**Kick-off: driverless high-lift pallet stacker**

Our warehouse customers cannot staff their night shifts. They need a driverless high-lift stacker that fetches, carries and racks pallets, and that a walking operator can take over by hand. We plan 200 a year.

**Work**
- Lift 1,500 kg, centred 600 mm from the fork face, by 3,100 mm, within 25 s.
- Work under low ceilings: over the first 1,300 mm of lift the truck itself stays below 2,450 mm.
- Travel at 1.5 m/s with a full load.
- At peak, one full lift a minute; 250,000 full-load lifts in its life.

**Limits**
- 2,600 mm long, 1,200 mm wide, 1,600 kg with battery.
- Dry halls at 5 to 40 °C. Floors dip by up to 10 mm between wheels.
- Fully loaded and fully raised, it must stand on a 4 % side slope.
- ISO 3691-4 driverless, ISO 3691-1 with an operator.

**What it must fit**
- Pallets of 800 × 1,200 mm to EN 13698, entered from the 800 mm side: two openings 227.5 mm wide, 145 mm apart, 100 mm high.
- The customers' 24 V, 375 Ah lead batteries: tray 624 × 284 × 627 mm, 290 kg. One person must change one without a crane. The truck may draw 5.2 kW.
- The laser reflectors that already hang in the halls above head height.

**Money**
- Works cost below €38,000 per truck. Tooling below €150,000 in all.

**Who makes it**
We are a mid-sized truck builder with our own metalworking, painting and assembly shops. Regional suppliers offer castings, forgings, extrusions, plastics by all common processes, gears, springs, hydraulics, drives and electronics.

## Design

**What the load asks**

Truck and load together come to about 2,900 kg. At full height the load's centre is some 3.8 m up, and the joint centre of mass about 2.4 m. So tipping sideways governs the stance, and the load's moment governs mast, forks and chassis.

**Arms under the load**

A counterbalanced truck needs no arms, but its front axle would stand some 250 mm behind the fork face. In the 1,200 mm of body left, its mass centres about 600 mm behind that axle, so it needs 1,500 × 850 / 600 ≈ 2,100 kg just to balance. The limit is 1,600 kg. Two support arms under the forks therefore carry the load wheels. Their pivots stand at 1,430 mm from the steering axis and the load at 1,375 mm, so the load stays inside the wheelbase.

One central drive wheel would make the support a triangle. At the joint centre of mass, about 950 mm back, its half width is 192.5 × 950 / 1,430 = 128 mm, or 5.3 % of slope before anything gives. A drive wheel 232 mm to one side and a caster 278 mm to the other leave over 200 mm.

**A mast that starts without growing**

A single-stage mast would stand over 3 m tall. A plain two-stage mast rises from the first millimetre. I use two stages of 1,550 mm. A middle ram first lifts the carriage inside the closed mast, over two leaf chains that double its 775 mm stroke; two side plungers then raise the inner frame.

All three cylinders share one oil line, so their areas set the order. The Ø65 rod carries twice the load and an estimated 150 kg carriage: 32.4 kN on 3,318 mm², just under 100 bar. The two Ø30 plungers carry 18 kN on 1,414 mm², nearly 130 bar. So at full load the middle ram goes first, without a sequence valve. With empty forks its lead shrinks to about 14 bar. At full stroke a plunger stands 1,622 mm out of its gland; it buckles at about 31 kN and carries 9 kN.

The rails are S355 channels, 121 mm deep with 16 mm walls, on 88.4 mm rollers. The load's moment, 14.7 kN × 685 mm from the chains over rollers 312 mm apart, puts 16 kN on each carriage roller; the carriage's own weight makes it about 17 kN. The plungers push 137 mm farther forward, so the inner frame's rollers see about 19 kN. Two webs between the upper ties close a box beam that stiffens the outer frame sideways.

**The last 95 millimetres**

Arm, gap and fork blade must all fit under 95 mm. Each arm is a solid 100 × 60 bar with 27 mm of floor clearance. About 9.3 kN at the bogie, 720 mm beyond the rib's toe, gives 112 MPa. A 100 × 60 × 6 tube would see 203 MPa and sag almost twice as far.

Each fork has two 22 mm heel plates astride its arm under a 5 mm blade. At the root they are 63 mm high: 7.36 kN × 558 mm / 29,106 mm³ = 141 MPa, without counting the blade.

**Keeping the drive wheel down**

With four points on an uneven floor, a rigid drive wheel would lose grip. The drive unit swings on a pin under the battery. Two springs of about 3.4 kN, 298 mm from that pin, put 6.8 × 298 / 430 = 4.7 kN on the wheel; the unit's weight adds about 1 kN. The wheel follows 14.6 mm downward but only about 2 mm upward, which limits how far the truck can rock over it.

Traction: 2 % rolling drag and 0.3 m/s² need 1.42 kN × 0.115 m = 164 N m. The 2.8 kW motor gives 9.5 N m × 20 = 190 N m, about 180 after losses, and 450 N m at its peak. Grip at a low friction of 0.4 is 2.3 kN.

Steering: scrubbing on the spot, at a high friction of 0.8, takes 0.8 × 5.7 kN × 21 mm ≈ 100 N m. The 300 W motor gives 1.15 × 40 × 5 = 230 N m, about 190 after losses. A sealed four-point slewing bearing carries the gearbox.

**Lift power**

The pump gives 14 L/min: 70 mm/s at the middle ram, so 140 mm/s at the forks, then 165 mm/s. That makes 11.1 + 9.4 = 20.5 s. A lift draws 215 A and travel 155 A. Together they would take 8.9 kW, so the truck never does both at once.

**The walking operator**

A tiller swivels ±90° and tilts 80°; a gas spring stands it up, and outside 10° to 70° the truck brakes. A steel crossbar carries both grips, so the hand's force passes the plastic shells by. A hinged cap over the tip stops the truck when it meets a body.

**Plate, formed sheet and a few small moulds**

At 200 a year, chassis, mast and carriage are weldments of laser-cut plate and sawn bar: no patterns, and changes cost nothing. Injection moulds for hoods this size run to about €100,000 each, so two would break the tooling limit. Hoods and deck are thermoformed in 3 mm ABS and trimmed on a router, which asks for generous radii and leaning walls. The tiller's small covers need bosses and accurate seats, so they are moulded in PA6-GF30. The cut edges of the battery windows, fork heels and mast head are chamfered after cutting, because fatigue starts there; the program does not draw these chamfers.

Drives, gearbox, pump unit, battery rollers, bearings, scanners and controllers are bought.

**Eyes, wires and oil**

The navigation laser stands on a tray, its head above the closed mast. One safety scanner looks forward and two look back. Stop signals run on two channels, one up each post. Three boards link keys, lowering valve and lamps over CAN.

Three hanging energy chains carry the ram's hose and the forks' lead across the strokes. Steel pipe covers most of the rest of the ram's way, so only one hose flexes with the lift.

**Building and keeping it**

Weld and coat the chassis; fit bogies, caster, pump and controllers; pin in the drive unit; add posts and header; bolt on the finished mast; then console, tray, tiller, battery and covers. The battery rolls out sideways through a window, between the front wall and two guide bars, with 6 mm of play. With its pin out, a bogie drops free and its wheels are changed on the bench. Four 1.5 mm caster shims come out as the drive tyre wears.

**Verdicts**

- 1,500 kg by 3,100 mm: stroke met, 2 × 1,550 mm. Thrust met: at 150 bar the plungers give 21.2 kN for 18 kN. But the heel radius holds a pallet 30 to 40 mm off the fork back, so an evenly loaded one centres at 630 to 640 mm, and the full load at that distance is still to be tested.
- 25 s: to be tested. The second stage needs 3.0 kW of oil power from a 3 kW motor, so it will run slower; I expect about 23 s.
- Low ceilings: met with warm oil. The mast stays closed for 1,550 mm, and the carriage top reaches 2,190 mm.
- 1.5 m/s: met with the drive end leading, 1.7 m/s. Forks first it is held to 0.3 m/s driverless and 1.1 m/s by hand. Drive end first by hand, it must still be held to the 6 km/h of ISO 3691-1, 1.67 m/s.
- Length 2,331 mm, about 2,343 with the tiller down; width 1,090 mm over the rear scanner guards: met.
- Mass: met, an estimated 1,370 kg.
- Dips of 10 mm: met at the drive wheel, 14.6 mm, less tyre wear until a shim comes out. Not met elsewhere, and still to be tested: the drive wheel gives only 2 mm upward, so a deeper dip under the caster, or under the load wheels on the drive wheel's side, can rock the truck. The caster needs a seat that springs down into such dips but stands on a solid stop under load; its travel, its force and its room under the pump must be worked out together with the side slope.
- 4 % side slope: to be tested; I estimate 5.1 % on the worse side with a rigid caster, and this must be worked out again for the sprung seat.
- 250,000 lifts: to be tested. Battery window corners see an estimated 223 MPa of range against 235 allowed, fork heels 203 MPa. With a pallet centred at 640 mm the heels reach about 203 × 640 / 600 = 217 MPa; plates of 20 mm would see 238 MPa there. The window corners gain somewhat less than the heels but have only 12 MPa to spare, so they must still be checked for that pallet. The rollers press the rails at about 790 MPa, so rail wear must be measured in the life test; if it grows, the rails need a harder steel.
- Pallet: met on a level floor, 575 mm over the forks for 600, but with only 5 mm of height to spare. A pallet standing in a 10 mm dip can foul them, so lower forks must be worked out. A question to the buyer: how flat is the floor where pallets stand?
- Battery change: met, given a roller stand of the same height beside the truck; at 5 % rolling drag the 290 kg take a push of about 140 N. The buyer must confirm the stands.
- 5.2 kW: not yet shown. An estimated 215 A × 24 V = 5.16 kW leaves under 1 %, so the draw must be measured and the pump controller's current limited to suit.
- One lift a minute: to be tested for motor heat. The leads and the 250 A fuse see 177 A rms, and a charge lasts less than two hours. A question to the buyer: how long does the peak last at night, and who is there to change the battery?
- Laser reflectors: met with the forks low. The laser's head stands at 2,128 to 2,184 mm, over the closed mast's 2,050 mm. A raised mast or a tall load hides the reflectors behind it, so the halls' plans must show that enough stay in sight at every rack.
- 5 to 40 °C: to be tested with cold oil, above all with empty forks. If the side plungers start first there, the oil line needs a sequence valve.
- ISO 3691: to be tested. A finger still reaches the steering gears. They need a fixed cover, and its shape has to be worked out, as the gearbox's housing turns only 5 mm below the ring gear. A finger would reach the fan's blades too, so the fan has a finger guard on each face. The leads of the fork tips and of the tilt switch pass notches and slots that hold no round grommet, so these three run in sleeves. The tiller's cap leads the bumper by 12 mm at most, so the front scanner must guard the operator's feet.
- €38,000 and €150,000: not costed; suppliers' quotes and our shop hours must settle both before release. Plate weldments, formed hoods and bought drives serve them.

The model that follows does not yet have the caster's sprung seat or the steering gears' cover. Both must be in before the truck is released, because a truck that rocks under a raised load can hurt someone, and so can open gears.

design.py (build123d, millimetres) builds the pieces and their assembly, and ends with product, the parts list, where each made piece names the folder of its shop programs. Its other words: bodies: what moves as one, the first standing still; joins: how the copies of a body hold; joints: a tree, each at 0 in the pose drawn; stops: copies that meet at the end of a range; loops: pins that close a linkage; couples: gears, screws, belts and cables; followers: pushed along until they touch; rolls: how it runs on the floor; springs: their two ends; cables: drawn only; order: each copy with the way it comes from, and how far; show: about six seconds of the product at work; along: threaded on before the wire is fixed; carries: the load of its use; yearly: how many are made in a year; spec: the ratings, loads, sizes and flows of such a product; drives: what moves each axis; tools: tool points with their payload; harnesses: wires and cables with their ends, holds and runs, cut to length. Part 1 of 7:

FILE: design.py
"""Automated high-lift pallet stacker: 1,500 kg to 3,100 mm, 24 V, laser guided. y = 0 on the steering axis; the forks point to +y."""
import functools
import math
from collections import namedtuple

from build123d import *


def tan(angle):
    return math.tan(math.radians(angle))


def polar(r, angle, about=(0, 0)):
    return about[0] + r * math.cos(math.radians(angle)), about[1] + r * math.sin(math.radians(angle))


def ring_of(d, count, start=0, about=(0, 0)):
    return [polar(d / 2, start + k * 360 / count, about) for k in range(count)]


def grid(w, h, about=(0, 0)):
    """The corners of a rectangle, or the ends of a line."""
    return [(about[0] + u, about[1] + v) for u in sorted({-w / 2, w / 2}) for v in sorted({-h / 2, h / 2})]


def both(*half):
    """Corners or spots of the right half, followed by their mirror images."""
    return [*half, *[(-c[0], *c[1:]) for c in reversed(half) if c[0]]]


def shifted(spots, by):
    return [(x + by[0], y + by[1]) for x, y in spots]


# ---------------------------------------------------------------- chassis
BODY_HALF, PLATE, CLEARANCE = 400, 8, 30
INSIDE = BODY_HALF - PLATE
SKIRT_Z, SKIRT_FRONT, SKIRT_BACK, SKIRT_R = 325, -225, -60, 140
SILL_T, SILL_BACK = 4, 40
SILL_Z = SKIRT_Z - SILL_T
NOSE_HALF, NOSE_FOOT, STEP_Z, STEP_SLOPE, STEP_NOTCH = 250, 200, 317, 5, (56, 70)
SCANNER_GAP, SCANNER_BACK, SCANNER_Z = 55, -294, 135
SCANNER_SCREWS, SCANNER_PLUG, SCANNER_FEET = grid(50, 60, (0, 65)), (0, 120), grid(144, 0, (0, 36))
NOSE_PATH = [(SCANNER_GAP, -372), (150, -362, 450), (NOSE_HALF, -328, 45), (NOSE_HALF, SKIRT_FRONT)]
BUMPER_Z, BUMPER_T, BUMPER_FOOT = 145, 6, 85
BUMPER_PATH = [(0, -460, 900), (455, -300, 200), (455, -60, 55), (408, -15)]
BUMPER_BOLTS = both((90, 85), (200, 85))
FRONT_WALL_Y, REAR_WALL_Y, REAR_WALL_T, WALL_TOP = 176, 486, 10, 950
POST_Y, SIDE_BACK = REAR_WALL_Y + REAR_WALL_T, 636
FLOOR_Z, FLOOR_T = 150, 10
BATTERY, BATTERY_Y, BATTERY_STOP_X = (624, 284, 627), 330, 332  # 24 V 3 PzS 375 tray
BATTERY_Z, BATTERY_ROLLERS, ROLLER_SLOT, ROLLER_SCREWS = FLOOR_Z + 7, [(x, BATTERY_Y) for x in (-280, -160, 60, 280)], (40, 220), grid(0, 238)
BATTERY_ROLLER_D, GUIDE_SECTION, GUIDE_ZS = 30, (12, 30, 0.5), (185, 605)
WINDOW_TOP = BATTERY_Z + BATTERY[2] + 10
WINDOW_RADII = (20, 16, 12, 20)  # front and back below, back and front above
BATTERY_POLES, SOCKET_AT, SOCKET_SCREWS = [(-50, 60), (50, 105)], (-200, 815), grid(84, 0)
LEDGE_Z, LID_Z, LID_HALF, LID_FRONT = 880, 946, 332, 228
LID_AXIS, LID_HINGE_XS, LID_RANGE, LEAF_SCREWS = (REAR_WALL_Y - 6, LID_Z - 1), (-190, 190), 92.5, grid(30, 0, (0, -24))
LOOM_X, LOOM_Z, UNDER_Z, UNDER_X = 275, 815, 110, -70  # ways for cables over and under the battery
CLIP_REACH, CLIP_T, HOSE_CLIPS = 16, 2, [(0, 205), (0, 380)]  # from a clip's eye to its screw

# ---------------------------------------------------------------- hoods and deck
HOOD_WALL = 3
LOWER_HOOD_ROWS = [(300, 391, -218, 8, 110), (560, 386, -208, 24, 125), (830, 373, -183, 42, 140)]  # z, half width, front, sweep, corner radius
LOWER_HOOD_BACK, LOWER_HOOD_TOP, HOOD_FLARE = 60, 803, 6
RECESS_HALF, RECESS_Y = 248, -165
HOOD_STAY_X, HOOD_SCREW_Z = 170, 775
SEAM_Z, SEAM_SLOPE, HOOD_Z, HOOD_SLOPE = 773, 20, 880, 8  # heights over the steering axis
UPPER_HOOD_PLAN, UPPER_HOOD_LEAN = [(0, -289, 650), (361, -156, 142), (361 + 556 * tan(HOOD_FLARE), 400)], 3
HOOD_TAIL, HOOD_TAIL_SLOPE, HOOD_TAIL_R, HOOD_SHOULDER_R = (320, 889), 55, 45, 32
HOOD_TAB_Z, HOOD_TAB, HOOD_TAB_PITCH = 846, (100, 32), 50
HOOD_OPENING = [(0, -152, 1400), (316, -112, 72), (349, 420)]
DECK_Z, DECK_FOOT, DECK_LEAN = 940, 850, 12
DECK_PLAN = [(0, -130, 1380), (299, -93, 54), (326, 215, 20)]
DECK_PANEL, DECK_LIP_Z = [(0, -123, 1380), (222, -95.5, 35), (246, -99.6, 25)], 868  # the front is sunk between its corners, over a lip
DECK_PODS = [([(-70, -50, 25), (70, -50, 25), (70, 195, 25), (-70, 195, 25)], 35), ([(-300, 105, 18), (-205, 105, 18), (-205, 197, 18), (-300, 197, 18)], 24)]
DECK_TRAY, DECK_TRAY_DEPTH = [(-245, -68, 22), (-100, -68, 22), (-100, 10, 22), (-245, 10, 22)], 14
DECK_TILLER_HOLE, DECK_SCREWS = 106, both((120, 50), (160, 140))
ISOLATOR_AT, ISOLATOR_PITCH = (232, 60), 50
ISOLATOR_STROKE, KNOB_GAP, KNOB_SOCKET = 10, 12, 14  # struck down, the knob still clears the deck
BRIDGE_T, BRIDGE_Z, CABLE_CLIPS = 10, DECK_Z - HOOD_WALL, grid(140, 0, (0, -22))

# ---------------------------------------------------------------- support arms and small wheels
FORK_X, ARM_SECTION, ARM_Z, ARM_FROM, ARM_TO = 192.5, (100, 60, 3), 57, FRONT_WALL_Y, 1315
ARM_TOP = ARM_Z + ARM_SECTION[1] / 2
RIB_X, RIB_T, RIB_L, RIB_H, RIB_WAY = FORK_X + 6, 20, 214, 70, (POST_Y + 28, 116)
CROSS_SECTION, CROSS_X = (90, 50, 0.5), FORK_X + ARM_SECTION[0] / 2
WHEELBASE, BOGIE_PITCH, LOAD_WHEEL_D, LOAD_WHEEL_W, LOAD_HUB_D = 1430, 110, 85, 80, 65
LINK_X, LINK_T, LINK_H, AXLE_D = 41.5, 8, 48, 20
BOGIE_BUSH = (23, 10)  # H7 seat and length of an ISO 3547 wrapped bush
CHEEK_X, CHEEK_T, CHEEK_LAP, CHEEK_TOP = ARM_SECTION[0] / 2, 10, 120, ARM_TOP - 8  # under the forks' conduits
BOGIE_STOPS, STOP_NOTCH, BOGIE_RANGE = grid(48, 0, (0, 16)), 16.5, 6.5
CASTER_X, CASTER_D, CASTER_TRAIL, CASTER_H, CASTER_BOLTS, BRACKET_T = 278, 140, 35, 185, grid(105, 80), 15
CASTER_PLATE, CASTER_SHIMS, CASTER_SHIM_T = (135, 110), 4, 1.5  # the shims set the bump gap at build, and come out one by one as the drive tyre wears
CASTER_SEAT = CASTER_H + CASTER_SHIMS * CASTER_SHIM_T

# ---------------------------------------------------------------- drive, steering and suspension
DRIVE_X, WHEEL_D, WHEEL_W, WHEEL_RIM_D = -232, 230, 75, 185
WHEEL_BOLTS, WHEEL_WEB = ring_of(80, 5, 90), (-4, 8)
LAYSHAFT_X, BEVEL_RATIO, HELICAL_RATIO = 76, 5, 4
MODULE, RING_TEETH, PINION_TEETH, BACKLASH, GEAR_Z, GEAR_W = 2.5, 100, 20, 0.15, 290, 25
STEER_AT = polar(MODULE * (RING_TEETH + PINION_TEETH) / 2, -36)
PINION_H, PINION_RECESS, PINION_WASHER, KEYWAY = GEAR_W + 16, (30, 7), (6.4, 28, 3), (6, 12.8)  # DIN 6885 keyway
RING_BORE, RING_SCREWS, SLEW_SCREWS, SLEW_DOWELS = 150, ring_of(175, 6, 30), ring_of(228, 6, 5), ring_of(228, 2, 95)
CARRIER_Z, CARRIER_T, CARRIER_HALF, CARRIER_BACK, CARRIER_WEB_Z = 343, 20, 128, 168, 60
SLEW_SEAT, FIXTURE_HOLES = (252, 3), grid(100, 0, (0, 138))  # diameter and depth; where the plate is screwed down for machining
CARRIER_TOP, CARRIER_FOOT = CARRIER_Z + CARRIER_T, CARRIER_Z - SLEW_SEAT[1]
MOTOR_SPIGOT, MOTOR_H, MOTOR_SCREWS, BRAKE_SCREWS = 100, 270, ring_of(172, 4, 45), ring_of(112, 3, 60)
STEER_SPIGOT, STEER_H, STEER_SCREWS = 50, 220, grid(64, 64)
PLANETARY_RATIO, STEER_ROTOR, SUN_D = 40, (40, 105, 165), 12  # the rotor's diameter, foot and top; its shaft is the first stage's sun
ANGLE_AT, ANGLE_NECK, ANGLE_H, ANGLE_SCREWS = (MODULE * (RING_TEETH + PINION_TEETH) / 2, 0), 20, 50, grid(0, 52)
BRAKE_H, SPEED_H, SPEED_STUB, SPEED_SCREWS = 50, 24, 12, grid(0, 62)
SWING_Y, SWING_Z, SWING_D, KEEPER_T, KEEPER_BOLTS = 430, 104, 20, 5, [(-26, 0), (0, 0)]
SWING_CHEEK_X, SWING_T, SWING_LUG_X, SWING_LUG_T = 104.5, 20, 127, 15
SWING_FLANGE, SWING_SHIM = (34, 1.3), 1  # shims, picked at assembly, take up the scatter of plates and weldments and leave 0.2 of play a side
SWING_SLEEVE, SLEEVE_WAY = (20.4, 30), 70  # lets both cheeks share the side force of the steered wheel
SPRINGS, SPRING_D, SPRING_WIRE, SPRING_COILS, SPRING_FITTED, SPRING_FREE = grid(190, 0, (0, 132)), 65, 11, 8.5, 150, 180  # 4.7 kN on the wheel, 3 kN at full droop
BUMP_GAP, DROOP_GAP, SWING_RANGE = 1.5, 11, [-0.27, 1.95]  # the wheel follows 15 of wear and dips, but the truck cannot rock over it
PAD_Z, PAD_T = CARRIER_TOP + SPRING_FITTED, 15

# ---------------------------------------------------------------- mast, cylinders and carriage
STAGE, LIFTED = 1550, 300
MAST_TOP, MAST_HEAD_T = 2030, 20
RAIL, RAIL_Y, OUTER_X, INNER_X, OUTER_FOOT, INNER_FOOT = (121, 46, 16), 590, 360, 310, 35, 45
MAST_Y = RAIL_Y + RAIL[0] / 2
MAST_HEAD_FIXTURE, HEEL_FIXTURE = grid(400, 0, (0, MAST_Y)), [(-20, 450), (920, 70)]  # where they are screwed down for chamfering, in lightly stressed metal
ROLLER, ROLLER_SEAT, STUB_BEVEL = (45, 88.4, 30), 2, 7  # bore, diameter, width; the collar under it; the weld behind the stub
THRUST_PAD, PAD_SHIM, SIDE_PLAY = (34, 10), 1, 0.5  # the frames are welded on a jig and straightened to 0.5 over their webs; shims set the play
PAD_FLOOR = OUTER_X - RAIL[2] - INNER_X - SIDE_PLAY - THRUST_PAD[1] - PAD_SHIM
MAST_ROLLERS, CARRIAGE_ROLLERS, CARRIAGE_X = (95, 432), (120, 432), 260
TOP_ROLLER, TOP_LUG_T = (20, 52, 24), 20  # stud, diameter, width: on the head of the outer rails, behind the inner ones
TOP_ECCENTRIC, TOP_THROW, TOP_LUG_X = (24, 18), [(0, 1)], INNER_X + 2  # the whole tread bears on the rail
TOP_ROLLER_GAP = 1.5  # set on the eccentrics, so that the mast rollers take the load over as the lever shortens
TOP_ROLLER_AT = (RAIL_Y + RAIL[0] + TOP_ROLLER[1] / 2 + TOP_ROLLER_GAP, MAST_TOP - 40)
TIE_T, TIE_Y, TIE_ZS, LANE_Y = 15, POST_Y + 20, (250, 680, 1815), 540
TIE_EAR, TIE_PLAY = (8, 35), 0.3  # the ties reach round the rails and are welded to their webs too: width at the tip, length
UPPER_TIE_Z, MAST_WEB = 1560, (636, 4)  # two webs join this tie and the top one into a closed box beam behind the header
MAST_BOLTS = both((120, 42), (350, 42), (350, -27))  # about each of the two lower ties, close to the side plates
CROSSBAR_L, CROSSBAR_T, FOOT_BAR, MIDDLE_BAR = 590, 20, (150, 120), (720, 80)  # z and height
SHELF_HALF = 57
Ram = namedtuple("Ram", "rod seal bore tube stroke foot top screw")
SIDE_RAM, SIDE_RAM_AT = Ram(30, 35, 40, 50, STAGE, TIE_ZS[0] + TIE_T, MAST_TOP, 10), (345, 553)
FREE_RAM, FREE_RAM_Y = Ram(65, 71, 75, 85, STAGE / 2, 170, 1125, 16), 640  # the rated load takes 99 bar here and 129 in the side cylinders, so it rises first with cold HVLP 32 too
RAM_BASE, RAM_STUD, GUIDE_Z, GUIDE_H, GLAND_H, GLAND_FLANGE, NECK_H, NECK_SOCKET = 50, 30, 58, 25, 60, 12, 68, 8
ROD_Z, BLEED_Z, BLEED_SEAT = GUIDE_Z + GUIDE_H, GLAND_FLANGE - GLAND_H - 5, 7
RAM_BEVEL = (4, 5)  # depth and width of the groove for the foot seam
LEAD_IN, LEAD_IN_ANGLE = 2, 15  # on the rods, for the seals' lips
PORT_D, PORT_PITCH = 13.16, 1.337  # G1/4, ISO 228
CHAIN_X, CHAIN_R, CHAIN_D, PULLEY_Z, PULLEY_BEARING, AXLE_BORE = 70, 50, 12, FREE_RAM.top + 30, (30, 62, 23.8), 29.98
CROSSHEAD_TOP, CHAIN_GUARD_T, CHAIN_GUARD_GAP, CHAIN_GUARD_SCREWS = 30, 4, 3, grid(50, 0)
COLLAR_T, COLLAR_FLANGE, COLLAR_SCREWS = 20, (120, 12), ring_of(108, 4, 45)
COLLAR_DROP = NECK_H + COLLAR_FLANGE[1] + COLLAR_T
ANCHOR_LUG_Z, ANCHOR_LUG_T, ANCHOR_H, ANCHOR_STUD, TAKE_UP, NUT_H = 200, 20, 45, 48, 50, 10.8
BACK_Y, BACK_T, BACK_TOP, BACK_HALF = 715, 20, 640, 280  # passes between the top rollers even when the inner mast leans on an outer rail
# The free-lift hose and the forks' lead cross the strokes in hanging energy chains
Carried = namedtuple("Carried", "d inside outside radius")
END_L, END_RISE, END_EAR, END_SCREWS, GLIDE_T = 30, 14, 4, grid(0, 16, (CLIP_REACH, 0)), 2  # their end brackets, and the sheet that they glide on
HOSE_LINE, LEAD_LINE = Carried(13, 17, 22, 110), Carried(7, 11, 16, (BACK_Y - RAIL_Y) / 2 - END_RISE)
LOOP_Y, LOOP_FOOT = RAIL_Y - CROSSBAR_T - END_RISE, sum(FOOT_BAR) - END_L / 2
GLIDE_Y, LOOP_TOP = LOOP_Y - END_RISE, LOOP_FOOT + STAGE / 2
HOSE_X, LEAD_X, LOOP_RISER_X, SECOND_RISER_X, SECOND_LOOP_X = 200, -218, 290, -178, -125
HOSE_FIXED, HOSE_MOVING, LEAD_MOVING_X = (HOSE_X, LOOP_Y), (HOSE_X - 2 * HOSE_LINE.radius, LOOP_Y), LEAD_X + 2 * LEAD_LINE.radius
PIPE_D, PIPE_WALL, PIPE_R, PIPE_SEAT, UNION_L, RISER_X = 12, 1.5, 24, 8, 32, 281  # ISO 8434-1 series L
LOOP_BAR, BAR_OFFSET, BAR_TOP, LOWER_BAR_T, LOWER_BAR_Y = (30, 6), LOOP_RISER_X - RISER_X, LOOP_TOP + 25, 15, LOOP_Y + PIPE_D / 2
RISER_Y, FEED_Z, UNION_RISE = GLIDE_Y + PIPE_D / 2, 150, 70
RISER_PIPE = [(230, RISER_Y - 8, 172), (RISER_X, RISER_Y, 172), (RISER_X, RISER_Y, 1170), (*HOSE_FIXED, 1170), (*HOSE_FIXED, LOOP_TOP + UNION_RISE)]
ELBOW_Z = FREE_RAM.foot - 44
RAM_PIPE = [(22 - PIPE_SEAT, FREE_RAM_Y, ELBOW_Z), (80, FREE_RAM_Y, ELBOW_Z), (80, FREE_RAM_Y, 420), (*HOSE_MOVING, 420), (*HOSE_MOVING, LOOP_FOOT + UNION_RISE)]
SADDLE_ZS, RAM_SADDLE_Z = (330, 640, LOOP_TOP + END_SCREWS[1][1]), 355
ENCODER_AT, WIRE_AT, MANIFOLD_SCREWS = (-160, 665), (-182, 688), grid(0, 40, (0, 160))
FORK_Y, FORK_L, FORK_W, FORK_H, FORK_T, FORK_Z, FORK_TIP = 775, 1150, 190, 56, 5, 95, 120  # for EN 13698 pallets
HEEL_X, HEEL_T, HEEL_R, HEEL_WAY = 65, 22, 40, (-32, 230)  # 15 clear of the arms and 5 of their wheel cheeks
NOSE_H, NOSE_LAP = 32, 60
FORK_NOSE = both((HEEL_X, 10 - FORK_TIP - NOSE_LAP), (HEEL_X, 25 - FORK_TIP, 20), (45, 0, 14))
TIP_SENSOR_Z = FORK_Z - FORK_T - NOSE_H / 2
SPLITTER_AT, LOAD_SENSOR_AT, LEAD_HOLE = (0, 400), (0, 150), (-90, 540)
CARRIAGE_SCREWS = grid(0, 84, SPLITTER_AT) + grid(56, 0, LOAD_SENSOR_AT)
CONDUIT, CONDUIT_SPAN, WHEEL_WINDOW = (6, 8), (40, 930), (LOAD_WHEEL_W + 12, 50)  # bore and diameter; from the fork's back
SWITCH_Y, SWITCH_NOSE, SWITCH_TAIL, SWITCH_GAP, TAB_T = BACK_Y + BACK_T / 2, 31, 19, 3, 6
MAST_SWITCHES = [(INNER_X - 1, 350), (BACK_HALF, 520)]  # x and z of what they see: on the left the closed mast's flag, on the right the carriage, down to its fork heel, under 490 of lift

# ---------------------------------------------------------------- portal
POST_T, POST_X, POST_FOOT, POST_TOP, POST_BOLTS = 4, 304, 747, 2035, [(362, 768), (362, 850)]
GUARD_FOOT, GUARD_T, GUARD_SCREWS, POST_SCREW = 953, 4, [(283, 1035), (283, 1346)], (324, 1025)
STOP_BUTTON_AT, PANEL_HOLE = (598, 1350), 22.5  # IEC 60947-5-1 mounting hole
HEAD_PANEL_Z, HEAD_PANEL_TOP, HEAD_NOTCH, HEAD_STEP, HEAD_PANEL_SCREWS = 1760, 2040, (260, 1827), 12, [(605, 1790), (605, 2000)]
HEADER_HALF, HEADER_Y, HEADER_FOOT, HEADER_TOP, HEADER_R, HEADER_T = 375, 292, 1397, 1750, 30, 3
CONSOLE_PLAY, COVER_PLAY = 2, 0.2  # on each side: the welded console clears the scatter of the bends, the open covers spring and need room for the coats only
BACK_FLANGE, TONGUE = 46, (22, 115)  # the header back's flanges, and the tongues cut in their ends
COVER_FOOT, COVER_NOTCH, COVER_BACK, COVER_SCREWS = 1487, [(268, 1487), (238, 1543), (0, 1555)], 352, [(338, 1515), (338, 1720)]
HEADER_BOLTS, HEADER_SCREWS, HEADER_WAY = [(335, 1440), (335, 1710)], [(POST_Y - BACK_FLANGE + TONGUE[0] / 2, z) for z in (1440, 1710)], (268, 1470)
DISPLAY, DISPLAY_Z, DISPLAY_SCREWS = (190, 80), 1495, grid(176, 50)
BUTTON_XS, KEY_X, FLASHER_AT, AERIALS = (-196, -160, -124, 168), 206, (395, 1557), grid(596, 0, (0, 325))
HORN_AT = (-165, 410)
HEADER_UNITS = {"Computer": ((-20, 1665), (190, 110, 55)), "Safety controller": ((205, 1590), (150, 110, 60)),
                "Radio": ((-225, 1680), (110, 70, 32)), "Converter": ((150, 1470), (100, 70, 36))}  # x, z; size
HEADER_BOARD, HEADER_BOARD_AT = (170, 100), (-70, 1490)
TRAY_PATH, TRAY_Z, TRAY_FOOT, TRAY_KNEE = [(0, 212, 700), (250, 275, 40), (250, LANE_Y)], 1938, 1898, 325
TRAY_T, TRAY_BOLTS, TRAY_WAY = 6, both((70, 528), (232, 528)), (205, 430)
LASER_AT, LASER_Z, LASER_TOP, LASER_SCREWS, LASER_FEET = (132, 355), 2018, 2184, grid(80, 40), grid(108, 134)
BEACON_AT, BEACON_Z, BEACON_FEET = (-312, 380), 1968, grid(0, 70, (-228, 380))
LAMP_AT, LAMP_ROOF_Z, LAMP_HALF, LAMP_SCREWS, ROOF_SCREWS = (-106, 345), 2108, 96, grid(130, 0), grid(90, 0, (0, 153))
WING_Y, WING_TIP, WING_Z, WING_H, WING_T = 530, 545, 330, 106, 5
WING_BOLTS, WING_WAY, REAR_SCANNER_X, REAR_SCANNER_DIP = grid(0, 70, (615, 53)), (575, 53), 490, 8

# ---------------------------------------------------------------- tiller
TILLER_Y, TILT_Z, TILLER_LEAN, TILT_RANGE, TILLER_ARM, HEAD_BEND = 34, 1095, 10, 80, 185, 32
TURRET_D, TURRET_Z, TURRET_TOP, TURRET_PLATE = 115, 978, 1064, (108, 10)
COLUMN_D, COLUMN_FOOT, COLUMN_TOP, COLUMN_SCREWS, SENSOR_SCREWS = 72, 880, 965, ring_of(88, 4, 45), grid(62, 0)
TILT_STOP_R, TILT_STOP_D, LUG_X, LUG_T, CHANNEL = 30, 10, 10, 8, (48, 40, 4)
SWIVEL_LUG, SWIVEL_STOP_T, DETENT_AT, DETENT_BALL, DETENT_SEAT, DETENT_BUSH = (20, 23, 10), 15, (0, 46), 6, 4.5, (8, 8)
TILT_PLAY = 1  # end play of the bent arm on the bushes of its welded lugs
TILT_BUSH = (12.1, 16, LUG_T, 22, CHANNEL[0] / 2 - CHANNEL[2] - LUG_X - LUG_T - TILT_PLAY / 2)  # bore, diameter, length, flange and its thickness
DRIVING_TILT, TILT_CAM_R = (10, 70), 24  # outside these angles the truck brakes, ISO 3691-1
TILT_SWITCH, TILT_SWITCH_Z, TILT_SWITCH_SCREWS = (16, 28, 10), -TILT_CAM_R - 1.5, grid(0, 10, (0, -44))
STRUT_FOOT, STRUT_HEAD, SHROUD_WALL, SHROUD_SCREWS = (-18, -20), 165, 2.5, [(0, 70), (0, 130)]
HEAD_TIP, HEAD_HALF, HEAD_WALL = 256, 30, 3
CORNER_R, RIB_ROOT_R = HEAD_WALL / 2, HEAD_WALL / 4  # inside corners of the glass-filled mouldings
HEAD_PLAN, HEAD_SPINE = both((62, 0, 30), (162, 26, 17), (162, 96, 17), (49, 148, 20), (49, HEAD_TIP, 17)), both((34, 18, 8), (45, 124, 20), (33, 150, 20), (33, 178, 4))
BELLY_HINGE, BELLY_RANGE, BELLY_LUG, BELLY_HALF, BELLY_SWITCH_X, BELLY_PLUNGER = (265, -22), 5, (37, 42.5), 46, 21, 10  # the cap rocks on a pin behind the head's tip
BELLY_PIN, BELLY_SEAT, HORN_KEY_AT = 4, 3.95, (0, 178)
GRIP_AT = (162, 61)
HEAD_SCREWS, HEAD_SEAT, CORE_T = both((140, GRIP_AT[1]), (27, 165)), -13, 10
SHELL_SCREWS, GRIP_SCREWS = grid(120, 0, (0, GRIP_AT[1])), grid(14, 0, (115, GRIP_AT[1]))
THROTTLE_V, THROTTLE_X, ROCKER_AT, ROCKER_TURN = 232, (50, 98), (100, 80), -25
WING_SEAT, THROTTLE_END = (7, 24), 108  # diameter and length of the knurls
GRIP_PATH = [(99, THROTTLE_V), (140, 222), (198, 186), (220, 130), (204, 78), GRIP_AT]
TILLER_BOARD, TILLER_BOARD_AT = (100, 50), (0, 112)

# ---------------------------------------------------------------- drive compartment
PUMP_AT, PUMP_Z, PUMP_MOUNTS, MOUNT_H = (280, 70), 565, grid(150, 40), 15
PUMP_FEET, TANK_Z, TRANSDUCER_AT = [(0, -103), *grid(90, 0, (0, 50))], CASTER_SEAT + BRACKET_T + MOUNT_H, (-45, -15)  # it stands on three mounts; those on the wall only steady it
PANEL_T, PANEL, PANEL_SCREWS = 8, (-95, 188, 335, 842), grid(250, 480, (46, 589))
INVERTERS, INVERTER_FEET, STUD_Z = [(-25, 620), (115, 620)], grid(114, 164), 58
PLUS_STUD, MINUS_STUD, PHASE_STUDS = (25, 55), (-25, 22), [(0, -10), (0, -35), (0, -60)]
CONTACTOR_AT, CONTACTOR_STUDS, FUSE_AT, FUSE_STUDS = (55, 775), grid(32, 0), (138, 775), grid(50, 0)
STEER_DRIVE_AT, STEER_DRIVE, FAN_AT, FAN_SCREWS = (-42, 440), (100, 130, 40), (-42, 772), grid(71.5, 71.5)
MAIN_BOARD, MAIN_BOARD_AT, BOARD_T, SPACER_H = (160, 130), (100, 440), 1.6, 10
LUG, MOTOR_STUD_X, PUMP_STUD_Y, ISOLATOR_STUD_Z, POLE_Z, PUMP_PORT = 1.5, 92, 76, 64, BATTERY[2] - 22, (-22, -12)
TIE_RAILS, RAIL_RISE, RAIL_FEET, TIE_PITCH, MOUNT_RISE = (517, 720), 95, grid(271, 0), 12, 5
SOCKETS = {"Steering controller": [(-20, 45), (20, 45), (-20, 5), (20, 5)], "Computer": [(x, -25) for x in (-60, -20, 20, 60)],
           "Safety controller": [(x, z) for z in (25, -25) for x in (-42, 0, 42)] + [(x, z) for z in (0, -46) for x in (21, -21)],
           "Radio": [(-26, 18), (26, 18), (-26, -18), (26, -18)], "Converter": [(-15, 0)]}

# ---------------------------------------------------------------- sketches and features that many pieces share
UP = (Align.CENTER, Align.CENTER, Align.MIN)
CUT = Mode.SUBTRACT
DRAFT = 0.6  # of moulded pieces
FIXTURE_D = 7  # holes by which plates are screwed down for machining
EDGE_BREAK, FINGER_D = 0.3, 18  # on the cut edges that a hand meets, and on holes that take a finger
FAR = 3000  # longer than any piece
PITCH = {3: 0.5, 4: 0.7, 5: 0.8, 6: 1, 8: 1.25, 10: 1.5, 12: 1.75, 16: 2}  # ISO 261 coarse
TIGHT = {4: 3.98, 6: 5.98, 8: 7.97, 10: 9.97, 12: 11.97}  # reamed seats in which m6 dowels stay
CLINCH = {4: (5.4, 7.9, 2), 5: (6.4, 8.7, 2), 6: (8.7, 11, 4)}  # self-clinching nuts: hole, body, height
RIGHT, LEFT, AFT, FORE, ABOVE, BELOW = (1, 0, 0), (-1, 0, 0), (0, 1, 0), (0, -1, 0), (0, 0, 1), (0, 0, -1)
SIDES = (-1, 1)
MIDDLE = [(0, 0)]


def facing(at, way):
    """A plane through a point, with its z along one of the six ways."""
    return Plane(at, x_dir=AFT if way[0] else RIGHT, z_dir=way)


def outline(*corners):
    """A sketch through corners (x, y), or (x, y, radius) where they are rounded."""
    with BuildSketch() as sketch:
        Polygon(*[c[:2] for c in corners], align=None)
        for x, y, r in [c for c in corners if len(c) > 2]:
            fillet(sketch.vertices().sort_by_distance((x, y, 0))[0], r)
    return sketch.sketch


def window(x0, x1, y0, y1, r=0):
    return outline(*[c + (r,) * bool(r) for c in ((x0, y0), (x1, y0), (x1, y1), (x0, y1))])


def beside(path, t, closed=False):
    """The path that runs t to the left of the given one, with concentric bends."""
    moved = []
    for k, corner in enumerate(path):
        a, b, c = (Vector(*path[(k + i) % len(path)][:2]) for i in (-1, 0, 1))
        come, go = (b - a).normalized(), (c - b).normalized()
        if not closed:
            come, go = go if k == 0 else come, come if k == len(path) - 1 else go
        spot = b + Vector(-come.Y - go.Y, come.X + go.X) * (t / (1 + come.dot(go)))
        moved.append((spot.X, spot.Y, *[r - t * math.copysign(1, come.cross(go).Z) for r in corner[2:]]))
    return moved


def folded(path, t):
    """The section of bent sheet: the path is one face, and the metal lies to its left."""
    return outline(*path, *reversed(beside(path, t)))


def turned(*profile, on=Plane.XY, mode=Mode.ADD):
    """Revolves a profile of (diameter, z) about the plane's z."""
    section = outline(*[(c[0] / 2, *c[1:]) for c in profile])
    revolve(on.location * Plane.XZ.location * section, Axis(on.origin, on.z_dir), mode=mode)


def rounds(d, z0, z1, spots=MIDDLE, on=Plane.XY, mode=Mode.ADD):
    with Locations(*[on.location * Pos(x, y, z0) for x, y in spots]):
        Cylinder(d / 2, z1 - z0, align=UP, mode=mode)


def block(w, h, z0, z1, r=0, spots=MIDDLE, on=Plane.XY, mode=Mode.ADD):
    for x, y in spots:
        extrude(on.offset(z0) * window(x - w / 2, x + w / 2, y - h / 2, y + h / 2, r), z1 - z0, mode=mode)


def holes(d, spots=MIDDLE, on=Plane.XY, depth=None):
    """Through holes, or holes of a depth below the plane."""
    rounds(d, -(depth or FAR), 0 if depth else FAR, spots, on, CUT)


def tapped(d, depth, spots=MIDDLE, on=Plane.XY):
    """Blind threads below the plane, drilled three pitches deeper."""
    holes(d, spots, on, depth)
    holes(round(d - PITCH[d], 1), spots, on, depth + 3 * PITCH[d])


def boss(d, root, tip, spots=MIDDLE, mode=Mode.ADD):
    """Drafted studs along z that have the diameter at their tips."""
    for spot in spots:
        turned((0, root), (d + 2 * abs(tip - root) * tan(DRAFT), root), (d, tip), (0, tip), on=Plane(spot), mode=mode)


def notch(width, at, depth, on, span):
    """A drafted notch in a shell's rim, cut along the plane's z; it has the width at its floor."""
    mouth = width + 2 * abs(depth) * tan(DRAFT)
    extrude(on.offset(span[0]) * Pos(at, 0) * outline(*both((mouth / 2, 0), (width / 2, depth))), span[1] - span[0], dir=on.z_dir, mode=CUT)


def through(sketch, on=Plane.XY, mode=CUT):
    extrude(on.offset(-FAR) * sketch, 2 * FAR, mode=mode)


def top_edges(piece):
    return piece.faces().sort_by(Axis.Z)[-1].outer_wire().edges()


def brushed(sheet, t=None):
    """A flat plate, or a bent sheet of a thickness, with its cut edges broken on both faces."""
    with BuildPart() as piece:
        add(sheet)
        skins = [face for face in piece.faces() if 2 * face.area / sum(edge.length for edge in face.edges()) > (t or sheet.bounding_box().size.Z)]
        edges = [edge for face in skins for edge in face.edges() if not edge.is_closed or edge.length > math.pi * FINGER_D]
        chamfer([edge for edge in edges if edges.count(edge) == 1], EDGE_BREAK)
    return piece.part


def dressed(bar):
    """A sawn bar with the edges of both ends broken."""
    with BuildPart() as piece:
        add(bar)
        ends = piece.faces().sort_by(Axis.Z)
        chamfer(ends[0].edges() + ends[-1].edges(), EDGE_BREAK)
    return piece.part


def handed(side):
    """Turns the piece that is being built into its left-hand twin."""
    if side < 0:
        mirror(about=Plane.YZ, mode=Mode.REPLACE)


# ---------------------------------------------------------------- hoods and deck: thermoformed ABS
SEAM = Plane((0, 0, SEAM_Z), x_dir=RIGHT, z_dir=(0, -tan(SEAM_SLOPE), 1))
HOOD_TOP = Plane((0, 0, HOOD_Z), x_dir=RIGHT, z_dir=(0, -tan(HOOD_SLOPE), 1))
ON_SEAM = SEAM.location.inverse()


def lower_hood_form(inset, back=LOWER_HOOD_BACK):
    """The body inside the lower hood's outer face (inset 0) or its inner face."""
    sections = []
    for z, half, front, sweep, r in LOWER_HOOD_ROWS:
        flank = lambda y: (half + (y - LOWER_HOOD_BACK) * tan(HOOD_FLARE), y)
        plan = beside(both((RECESS_HALF - 4, RECESS_Y, 4), (RECESS_HALF, front, 9), (*flank(front + sweep), r), flank(back + inset)), inset, closed=True)
        sections.append(Plane.XY.offset(z - SKIRT_Z) * outline(*plan))
    with BuildPart() as form:
        loft(sections)
    return form.part


def make_lower_hood():
    with BuildPart() as hood:
        add(lower_hood_form(0))
        add(lower_hood_form(HOOD_WALL, back=LOWER_HOOD_BACK + 5), mode=CUT)
        block(FAR, FAR, 0.3, LOWER_HOOD_TOP - SKIRT_Z, mode=Mode.INTERSECT)
        holes(6.6, both((HOOD_STAY_X, HOOD_SCREW_Z - SKIRT_Z)), Plane.XZ)
    return hood.part


def upper_hood_form(inset, below=0):
    """The body inside the upper hood, standing on the plane of the seam."""
    sections = []
    for z in (600, 960):
        plan = beside(both(*UPPER_HOOD_PLAN), inset + (z - SEAM_Z) * tan(UPPER_HOOD_LEAN), closed=True)
        sections.append(ON_SEAM * Pos(0, 0, z) * outline(*plan))
    top = Plane(ON_SEAM * HOOD_TOP.location).offset(-inset)
    tail = Plane(ON_SEAM * Pos(0, *HOOD_TAIL) * Rot(-HOOD_TAIL_SLOPE, 0, 0)).offset(-inset)
    with BuildPart() as form:
        loft(sections, ruled=True)
        split(bisect_by=top, keep=Keep.BOTTOM)
        split(bisect_by=tail, keep=Keep.BOTTOM)
        lies_on = lambda edge, plane: all(abs(plane.to_local_coords(edge @ u).Z) < 0.01 for u in (0, 0.5, 1))
        fillet([e for e in form.edges() if lies_on(e, top) and lies_on(e, tail)], HOOD_TAIL_R - inset)
        fillet([e for e in form.edges() if lies_on(e, top) and e.center().X > DECK_PLAN[-1][0]][:1], HOOD_SHOULDER_R - inset)
        split(bisect_by=Plane.XY.offset(-below))
    return form.part


def hood_opening():
    """Where the deck rises through the hood, seen square to the seam."""
    on_top = lambda x, y: SEAM.to_local_coords(Vector(x, y, HOOD_Z + y * tan(HOOD_SLOPE)))
    return outline(*both(*[(x, on_top(x, y).Y, *r) for x, y, *r in HOOD_OPENING]))


def hood_flank(side):
    """The upper hood's flat flank, over the middle of its tab."""
    (x, y, _), along = UPPER_HOOD_PLAN[1], Vector(side * tan(HOOD_FLARE), 1, 0).normalized()
    out = Vector(side * along.Y, -side * along.X, 0)
    at_wall = Vector(side * x, y, HOOD_TAB_Z) - out * (HOOD_TAB_Z - SEAM_Z) * tan(UPPER_HOOD_LEAN)
    at_wall += along * ((FRONT_WALL_Y - 1 - at_wall.Y) / along.Y)
    return Plane(at_wall - along * HOOD_TAB[0] / 2, x_dir=along, z_dir=out + Vector(0, 0, tan(UPPER_HOOD_LEAN)))


def make_upper_hood():
    with BuildPart() as hood:
        add(upper_hood_form(0))
        add(upper_hood_form(HOOD_WALL, below=1), mode=CUT)
        through(hood_opening())
        for side in SIDES:
            holes(6.6, grid(HOOD_TAB_PITCH, 0), Plane(ON_SEAM * hood_flank(side).location).offset(1), HOOD_WALL + 2)
    return hood.part


def deck_form(inset, below=0):
    """The body inside the deck: a sloped tub with the tiller's pod, a document pod and a tray."""
    height = DECK_Z - DECK_FOOT

    def mound(plan, z0, z1, lean, r, grow):
        slant = math.hypot(1, tan(lean))
        with BuildPart() as hill:
            loft([Plane.XY.offset(z) * outline(*beside(plan, (z - height) * tan(lean) - grow * slant, closed=True)) for z in (z0, z1)], ruled=True)
            fillet(hill.faces().filter_by(Plane.XY).sort_by(Axis.Z)[-1 if z1 > z0 else 0].edges(), r + grow)
        return hill.part

    with BuildPart() as form:
        add(mound(both(*DECK_PANEL, *DECK_PLAN[1:]), -below, height - inset, DECK_LEAN, 14, -inset))
        add(mound(beside(both(*DECK_PLAN), 1, closed=True), -below, DECK_LIP_Z - DECK_FOOT - inset, DECK_LEAN, 8, -inset))
        for plan, rise in DECK_PODS:
            add(mound(plan, height - 8, height + rise - inset, 10, 10, -inset))
        add(mound(DECK_TRAY, height + 5, height - DECK_TRAY_DEPTH - inset, -20, 6, inset), mode=CUT)
    return form.part


def make_deck():
    with BuildPart() as deck:
        add(deck_form(0))
        add(deck_form(HOOD_WALL, below=1), mode=CUT)
        holes(DECK_TILLER_HOLE, [(0, TILLER_Y)])
        holes(20, [ISOLATOR_AT])
        holes(11, grid(ISOLATOR_PITCH, 0, ISOLATOR_AT))
        holes(6.6, DECK_SCREWS)
    return deck.part


LID_SCREWS, LID_HINGE_SCREWS = ([spot for x in LID_HINGE_XS for spot in shifted(LEAF_SCREWS, (x, level))] for level in LID_AXIS)


def make_battery_lid():
    with BuildPart() as lid:
        hat = folded(both((BODY_HALF - 2, 0), (LID_HALF - 2, 0, 4), (LID_HALF - 2, LID_Z - LEDGE_Z - 2, 8))[::-1], 2)
        extrude(Plane.XZ.offset(-LID_FRONT) * hat, LID_FRONT - LID_AXIS[0] + 7)
        through(window(0, HOOD_TAIL[0] + 12, -1, 16), Plane.YZ)
        holes(5.5, LID_SCREWS)
        block(8, 100, 0, LID_Z - LEDGE_Z, 3, [(x, 345) for x in range(-280, 281, 20)], mode=CUT)  # vents for the charging gas
        block(100, 28, 0, LID_Z - LEDGE_Z, 12, both((140, LID_FRONT + 34)), mode=CUT)  # grips
    return lid.part


# ---------------------------------------------------------------- chassis: one weldment of laser-cut plate
def make_side_plate():
    under_seam = lambda y: SEAM_Z - 2 + y * tan(SEAM_SLOPE)
    with BuildPart() as plate:
        extrude(outline((SKIRT_BACK, CLEARANCE), (SIDE_BACK, CLEARANCE, 20), (SIDE_BACK, WALL_TOP), (REAR_WALL_Y, WALL_TOP), (REAR_WALL_Y, LEDGE_Z), (300, LEDGE_Z),
                        (SILL_BACK, under_seam(SILL_BACK), 30), (SILL_BACK, SILL_Z), (SKIRT_BACK, SILL_Z)), PLATE)
        front, back, low, high = FRONT_WALL_Y + PLATE, REAR_WALL_Y - GUIDE_SECTION[0], FLOOR_Z - 4, WINDOW_TOP
        through(outline(*zip((front, back, back, front), (low, low, high, high), WINDOW_RADII)))  # the battery rolls out sideways
        tapped_at = [(y, z + WING_Z) for y, z in WING_BOLTS]
        holes(8, tapped_at)
        holes(24, [(WING_WAY[0], WING_WAY[1] + WING_Z)])
    return plate.part


def make_front_wall():
    with BuildPart() as wall:
        extrude(outline(*both((INSIDE, FLOOR_Z - FLOOR_T), (INSIDE, 826), (386, 826), (386, 864), (356, 864), (356, DECK_FOOT - 6), (305, DECK_FOOT - 6), (305, BRIDGE_Z - BRIDGE_T))), PLATE)
        holes(8, PANEL_SCREWS + [(PUMP_AT[0] + x, PUMP_Z + z) for x, z in PUMP_MOUNTS])
        holes(32, both((LOOM_X, LOOM_Z)))
        block(62, 34, 0, PLATE, 3, [SOCKET_AT], mode=CUT)
        holes(6, shifted(SOCKET_SCREWS, SOCKET_AT))
    return wall.part


def make_rear_wall():
    with BuildPart() as wall:
        extrude(window(-INSIDE, INSIDE, CLEARANCE, WALL_TOP), REAR_WALL_T)
        block(ARM_SECTION[0] + 0.4, 2 * ARM_TOP, 0, REAR_WALL_T, ARM_SECTION[2] - 0.5, both((FORK_X, 0)), mode=CUT)
        holes(17.5, [(x, z + tie) for tie in TIE_ZS[:2] for x, z in MAST_BOLTS])
        holes(13.5, both(*POST_BOLTS))
        holes(32, both((LOOM_X, LOOM_Z)) + [(0, UNDER_Z), (UNDER_X, UNDER_Z)])
        holes(8, MANIFOLD_SCREWS)
        holes(5, LID_HINGE_SCREWS)
    return wall.part


BED_SCREWS = [spot for at in BATTERY_ROLLERS for spot in shifted(ROLLER_SCREWS, at)]


def make_battery_floor():
    with BuildPart() as floor:
        extrude(window(-INSIDE, INSIDE, FRONT_WALL_Y + PLATE, REAR_WALL_Y), FLOOR_T)
        block(*ROLLER_SLOT, 0, FLOOR_T, 4, BATTERY_ROLLERS, mode=CUT)
        holes(5, BED_SCREWS + shifted(HOSE_CLIPS, (CLIP_REACH, 0)))
        holes(10, grid(2 * BATTERY_STOP_X, 60, (0, BATTERY_Y - 60)))
    return floor.part


def make_battery_stop():
    with BuildPart() as stop:
        block(2 * BATTERY_STOP_X - BATTERY[0] - 1, 230, 0, 20, 5)
        holes(11, grid(0, 60, (0, -60)))
    return stop.part


def make_battery_guide():  # flat bar 30 x 12, flush with the windows' edges
    w, h, r = GUIDE_SECTION
    with BuildPart() as guide:
        block(w, h, 0, 2 * INSIDE, r)
    return guide.part


def make_skirt_corner():
    with BuildPart() as skirt:
        extrude(folded([(NOSE_HALF, SKIRT_FRONT), (BODY_HALF, SKIRT_FRONT, SKIRT_R), (BODY_HALF, SKIRT_BACK)], PLATE), (SILL_Z - CLEARANCE) / 2, both=True)
    return skirt.part


def make_skirt_front():
    with BuildPart() as plate:
        extrude(window(-NOSE_HALF, NOSE_HALF, CLEARANCE, SILL_Z), PLATE)
        holes(13.5, BUMPER_BOLTS)
        holes(6, [(x, z + SCANNER_Z) for x, z in SCANNER_FEET])
        holes(32, [(0, SCANNER_PLUG[1] + SCANNER_Z)])
    return plate.part


def make_sill():
    with BuildPart() as sill:
        extrude(outline(*both((BODY_HALF, SKIRT_FRONT, SKIRT_R), (BODY_HALF, SILL_BACK), (365, SILL_BACK), (365, RECESS_Y + 22, 60))), SILL_T)
    return sill.part


def make_nose_band(side):
    with BuildPart() as band:
        extrude(folded(NOSE_PATH, 3), STEP_Z - NOSE_FOOT + 1)
        split(bisect_by=Plane((0, SKIRT_FRONT, STEP_Z - NOSE_FOOT), z_dir=(0, -tan(STEP_SLOPE), 1)), keep=Keep.BOTTOM)
        handed(side)
    return band.part


def make_step_plate():
    with BuildPart() as step:
        extrude(outline(*both(*[(x, y - SKIRT_FRONT, *r) for x, y, *r in [(0, -378, 500), *NOSE_PATH[1:]]])), 4)
        block(*STEP_NOTCH, 0, 4, 5, [(0, -378 - SKIRT_FRONT)], mode=CUT)  # shows the scanner's lamps
    return step.part


def make_hood_stay():  # angle 30 x 20 x 4
    with BuildPart() as stay:
        extrude(outline((0, 0), (30, 0), (30, 4), (4, 4), (4, 20), (0, 20)), HOOD_SCREW_Z + 18 - SKIRT_Z)
        holes(CLINCH[6][0], [(17, HOOD_SCREW_Z - SKIRT_Z)], Plane.XZ)
    return stay.part


def make_hood_tab():
    with BuildPart() as tab:
        block(*HOOD_TAB, 0, 6)
        holes(6, grid(HOOD_TAB_PITCH, 0))
    return tab.part

def make_tiller_bridge():
    with BuildPart() as bridge:
        extrude(outline(*both((88, -52, 10), (88, 24, 10), (290, 24, 15), (290, FRONT_WALL_Y + PLATE))), BRIDGE_T)
        holes(5, shifted(CABLE_CLIPS, (0, -CLIP_REACH)))
        holes(COLUMN_D + 0.5, [(0, TILLER_Y)])
        holes(6, DECK_SCREWS + [(x, y + TILLER_Y) for x, y in COLUMN_SCREWS])
        holes(20, [ISOLATOR_AT])
        holes(5.5, grid(ISOLATOR_PITCH, 0, ISOLATOR_AT))
    return bridge.part


def make_gusset(along, up):
    with BuildPart() as gusset:
        extrude(outline((0, 0), (along, 0), (along, 10), (10, up), (0, up)), PLATE)
    return gusset.part


def make_caster_bracket():
    with BuildPart() as bracket:
        extrude(outline((-80, SKIRT_BACK, 15), (INSIDE - CASTER_X, SKIRT_BACK), (INSIDE - CASTER_X, FRONT_WALL_Y), (-80, FRONT_WALL_Y)), BRACKET_T)
        holes(10, CASTER_BOLTS)
        holes(8, shifted(PUMP_FEET, (PUMP_AT[0] - CASTER_X, PUMP_AT[1])))
    return bracket.part


def make_spring_pad():
    with BuildPart() as pad:
        extrude(outline(*both((36, -48, 6), (36, FRONT_WALL_Y - SPRINGS[0][1]))), PAD_T)
        with BuildSketch(), Locations((0, -7)):  # the post leans forward as the wheel droops
            SlotOverall(42, 20, rotation=90)
        extrude(amount=PAD_T, mode=CUT)
    return pad.part


def make_swing_lug():
    top, back = FLOOR_Z - FLOOR_T - SWING_Z, REAR_WALL_Y - SWING_Y
    with BuildPart() as lug:
        extrude(outline((-35, -30, 15), (back, -30), (back, top), (-60, top)), SWING_LUG_T)
        holes(SWING_D)
        holes(8, KEEPER_BOLTS[:1])
    return lug.part


def make_support_arm(encoder=False):  # flat bar 100 x 60
    w, h, r = ARM_SECTION
    with BuildPart() as arm:
        block(w, h, 0, ARM_TO - ARM_FROM, r)
        if encoder:
            tapped(6, 10, grid(0, 76), facing((ENCODER_AT[0] + FORK_X, h / 2, ARM_TO - ENCODER_AT[1]), AFT))
    return arm.part


def make_arm_web():
    pin, room = SWING_Y - ARM_FROM, SWING_SLEEVE[1] / 2 + 2
    with BuildPart() as web:
        extrude(window(0, REAR_WALL_Y - ARM_FROM, 0, FLOOR_Z - FLOOR_T - ARM_TOP), 12)
        through(window(pin - SLEEVE_WAY - room, pin + room, -room, SWING_Z - ARM_TOP + room, 15))  # the swing sleeve's way in
    return web.part


def make_arm_rib():
    """Leads the arm's bending into the battery floor; its toe is ground flush after welding."""
    with BuildPart() as rib:
        extrude(outline((0, 0), (RIB_L, 0), (RIB_L, 6), (74, 50, 80), (45, RIB_H, 20), (0, RIB_H)), RIB_T)
        holes(24, shifted([RIB_WAY], (-POST_Y, -ARM_TOP)))
    return rib.part


def make_cross_member():
    """Flat bar, welded all round at both ends: leads the mast's moment from the side plate into the arm, past the battery window."""
    w, h, r = CROSS_SECTION
    with BuildPart() as member:
        block(w, h, 0, INSIDE - CROSS_X, r)
    return member.part


def make_wheel_cheek():
    """Laps the arm's flank, and is welded all round the lap."""
    root, top, foot = ARM_TO - CHEEK_LAP - WHEELBASE, CHEEK_TOP - LOAD_WHEEL_D / 2, ARM_TOP - ARM_SECTION[1] - LOAD_WHEEL_D / 2
    with BuildPart() as cheek:
        extrude(outline((root, foot, 15), (-45, foot), (-20, -20, 20), (20, -20, 20), (105, 5, 8), (105, top, 15), (root, top, 15)), CHEEK_T)
        holes(AXLE_D)
        holes(TIGHT[10], BOGIE_STOPS)
        holes(TIGHT[4], on=facing((0, top, CHEEK_T / 2), AFT))
    return cheek.part


# ---------------------------------------------------------------- bumper and front scanner
BUMPER_ROUND = [(-x, *rest) for x, *rest in BUMPER_PATH[:0:-1]] + BUMPER_PATH


def make_bumper_plate():
    end = BUMPER_PATH[-1][1]
    with BuildPart() as plate:
        extrude(outline(*both(*BUMPER_PATH, (BODY_HALF + 1.5, end), (BODY_HALF + 1.5, SKIRT_FRONT - 1.5, SKIRT_R + 1.5))), BUMPER_T)
        through(window(-SCANNER_GAP, SCANNER_GAP, -500, SCANNER_BACK + 4, 6))
    return plate.part


def make_bumper_band():
    height, corner = BUMPER_Z - BUMPER_T - CLEARANCE, (255, -158)
    wedge = lambda a0, a1, side: outline(*[(side * x, y) for x, y in (corner, polar(300, a0, corner), polar(300, a1, corner))])
    with BuildPart() as band:
        extrude(folded(BUMPER_ROUND, BUMPER_T), height)
        for side in SIDES:  # only the middle reaches down as an apron, whose ends slope up; a window at each corner
            flank = outline(*[(side * x, y) for x, y in (corner, polar(300, -70, corner), (600, -400), (600, 50), (corner[0], 50))])
            add(Solid.extrude_linear_with_rotation(flank.face(), (side * corner[0], corner[1], 0), (0, 0, BUMPER_FOOT - CLEARANCE), side * 20), mode=CUT)
            extrude(Plane.XY.offset(height - 32) * wedge(-64, -46, side), 22, mode=CUT)
        extrude(Plane.XY.offset(height - 8) * outline(*both((SCANNER_GAP + 3, -455), (0, 494))), 8, mode=CUT)
    return band.part


def make_bumper_bar():
    with BuildPart() as bar:
        extrude(window(-240, 240, 55, BUMPER_Z - BUMPER_T), 15)
        holes(12, BUMPER_BOLTS)
    return bar.part


def make_scanner_bracket():
    reach = SKIRT_FRONT - SCANNER_BACK - 3
    with BuildPart() as bracket:
        extrude(Plane.XY.offset(16) * folded(both((86, reach), (46, reach, 3), (46, 0, 6))[::-1], 3), 128)
        holes(5.5, SCANNER_SCREWS, Plane.XZ)
        holes(24, [SCANNER_PLUG], Plane.XZ)
        holes(6.6, SCANNER_FEET, Plane.XZ)
    return bracket.part


def make_scanner_body():
    """The safety scanner hangs head down: 102 wide, 106 deep, 152 high."""
    with BuildPart() as body:
        extrude(Plane.XY.offset(100) * outline(*both((51, -106, 30), (51, 0))), 52)
        fillet(top_edges(body), 6)
        extrude(window(-40, 40, -11, 0), 100)
        rounds(100, 0, 13, [(0, -56)])
        block(46, 14, 151, 152, 2, [(0, -86)], mode=CUT)  # status display
        tapped(5, 8, [(x, -z) for x, z in SCANNER_SCREWS], facing((0, 0, 0), AFT))
        rounds(14, -6, 0, [SCANNER_PLUG], Plane.XZ)
    return body.part


def make_scanner_window():
    with BuildPart() as optics:
        turned((0, 0), (80, 0), (92, 48), (94, 48), (94, 87), (0, 87))
    return optics.part


# ---------------------------------------------------------------- load wheels and caster
def make_bogie_link():
    """Its notches are open above: with the pivot pin out, the bogie drops off its stops, and the wheels are changed on the bench."""
    with BuildPart() as link:
        with BuildSketch():
            SlotCenterToCenter(BOGIE_PITCH, LINK_H)
        extrude(amount=LINK_T)
        holes(BOGIE_BUSH[0])
        holes(AXLE_D, grid(BOGIE_PITCH, 0))
        holes(TIGHT[4], grid(BOGIE_PITCH, 0, (0, LINK_T / 2)), Plane.XZ)  # a dowel holds each axle, and is driven through to change the wheel
        holes(STOP_NOTCH, BOGIE_STOPS)
        block(STOP_NOTCH, LINK_H, 0, LINK_T, 0, shifted(BOGIE_STOPS, (0, LINK_H / 2)), mode=CUT)
    return link.part


def make_pin(d, length, cross=0, cross_at=()):
    """A chamfered pin about its middle, with cross holes."""
    with BuildPart() as pin:
        Cylinder(d / 2, length)
        chamfer(pin.edges().filter_by(GeomType.CIRCLE), min(1, d / 16))
        if cross:
            holes(cross, [(0, z) for z in cross_at], Plane.XZ)
    return pin.part


def make_bogie_pin():
    return make_pin(AXLE_D - 0.06, 2 * (CHEEK_X + CHEEK_T), 4, [side * (CHEEK_X + CHEEK_T / 2) for side in SIDES])


def make_wheel_axle():
    return make_pin(AXLE_D - 0.02, 2 * (LINK_X + LINK_T), 4, [side * (LINK_X + LINK_T / 2) for side in SIDES])


def make_load_wheel_hub():
    end = LOAD_WHEEL_W / 2
    half = [(40, end - 14), (46.98, end - 14), (46.98, end - 0.5), (48, end), (LOAD_HUB_D - 1, end), (LOAD_HUB_D, end - 0.5)]  # seats for 6204 bearings
    with BuildPart() as hub:
        turned(*half, *[(d, -z) for d, z in reversed(half)])
    return hub.part


def make_tyre(bore, d, width, edge):
    with BuildPart() as tyre:
        turned((bore, -width / 2), (d, -width / 2, edge), (d, width / 2, edge), (bore, width / 2))
    return tyre.part


def make_caster_plate():  # the swivel's ball races are left out
    with BuildPart() as plate:
        block(*CASTER_PLATE, -8, 0, 12)
        rounds(76, -18, -8)
        rounds(24, -30, -18)
        rounds(36, -34, -30)
        holes(11, CASTER_BOLTS)
    return plate.part
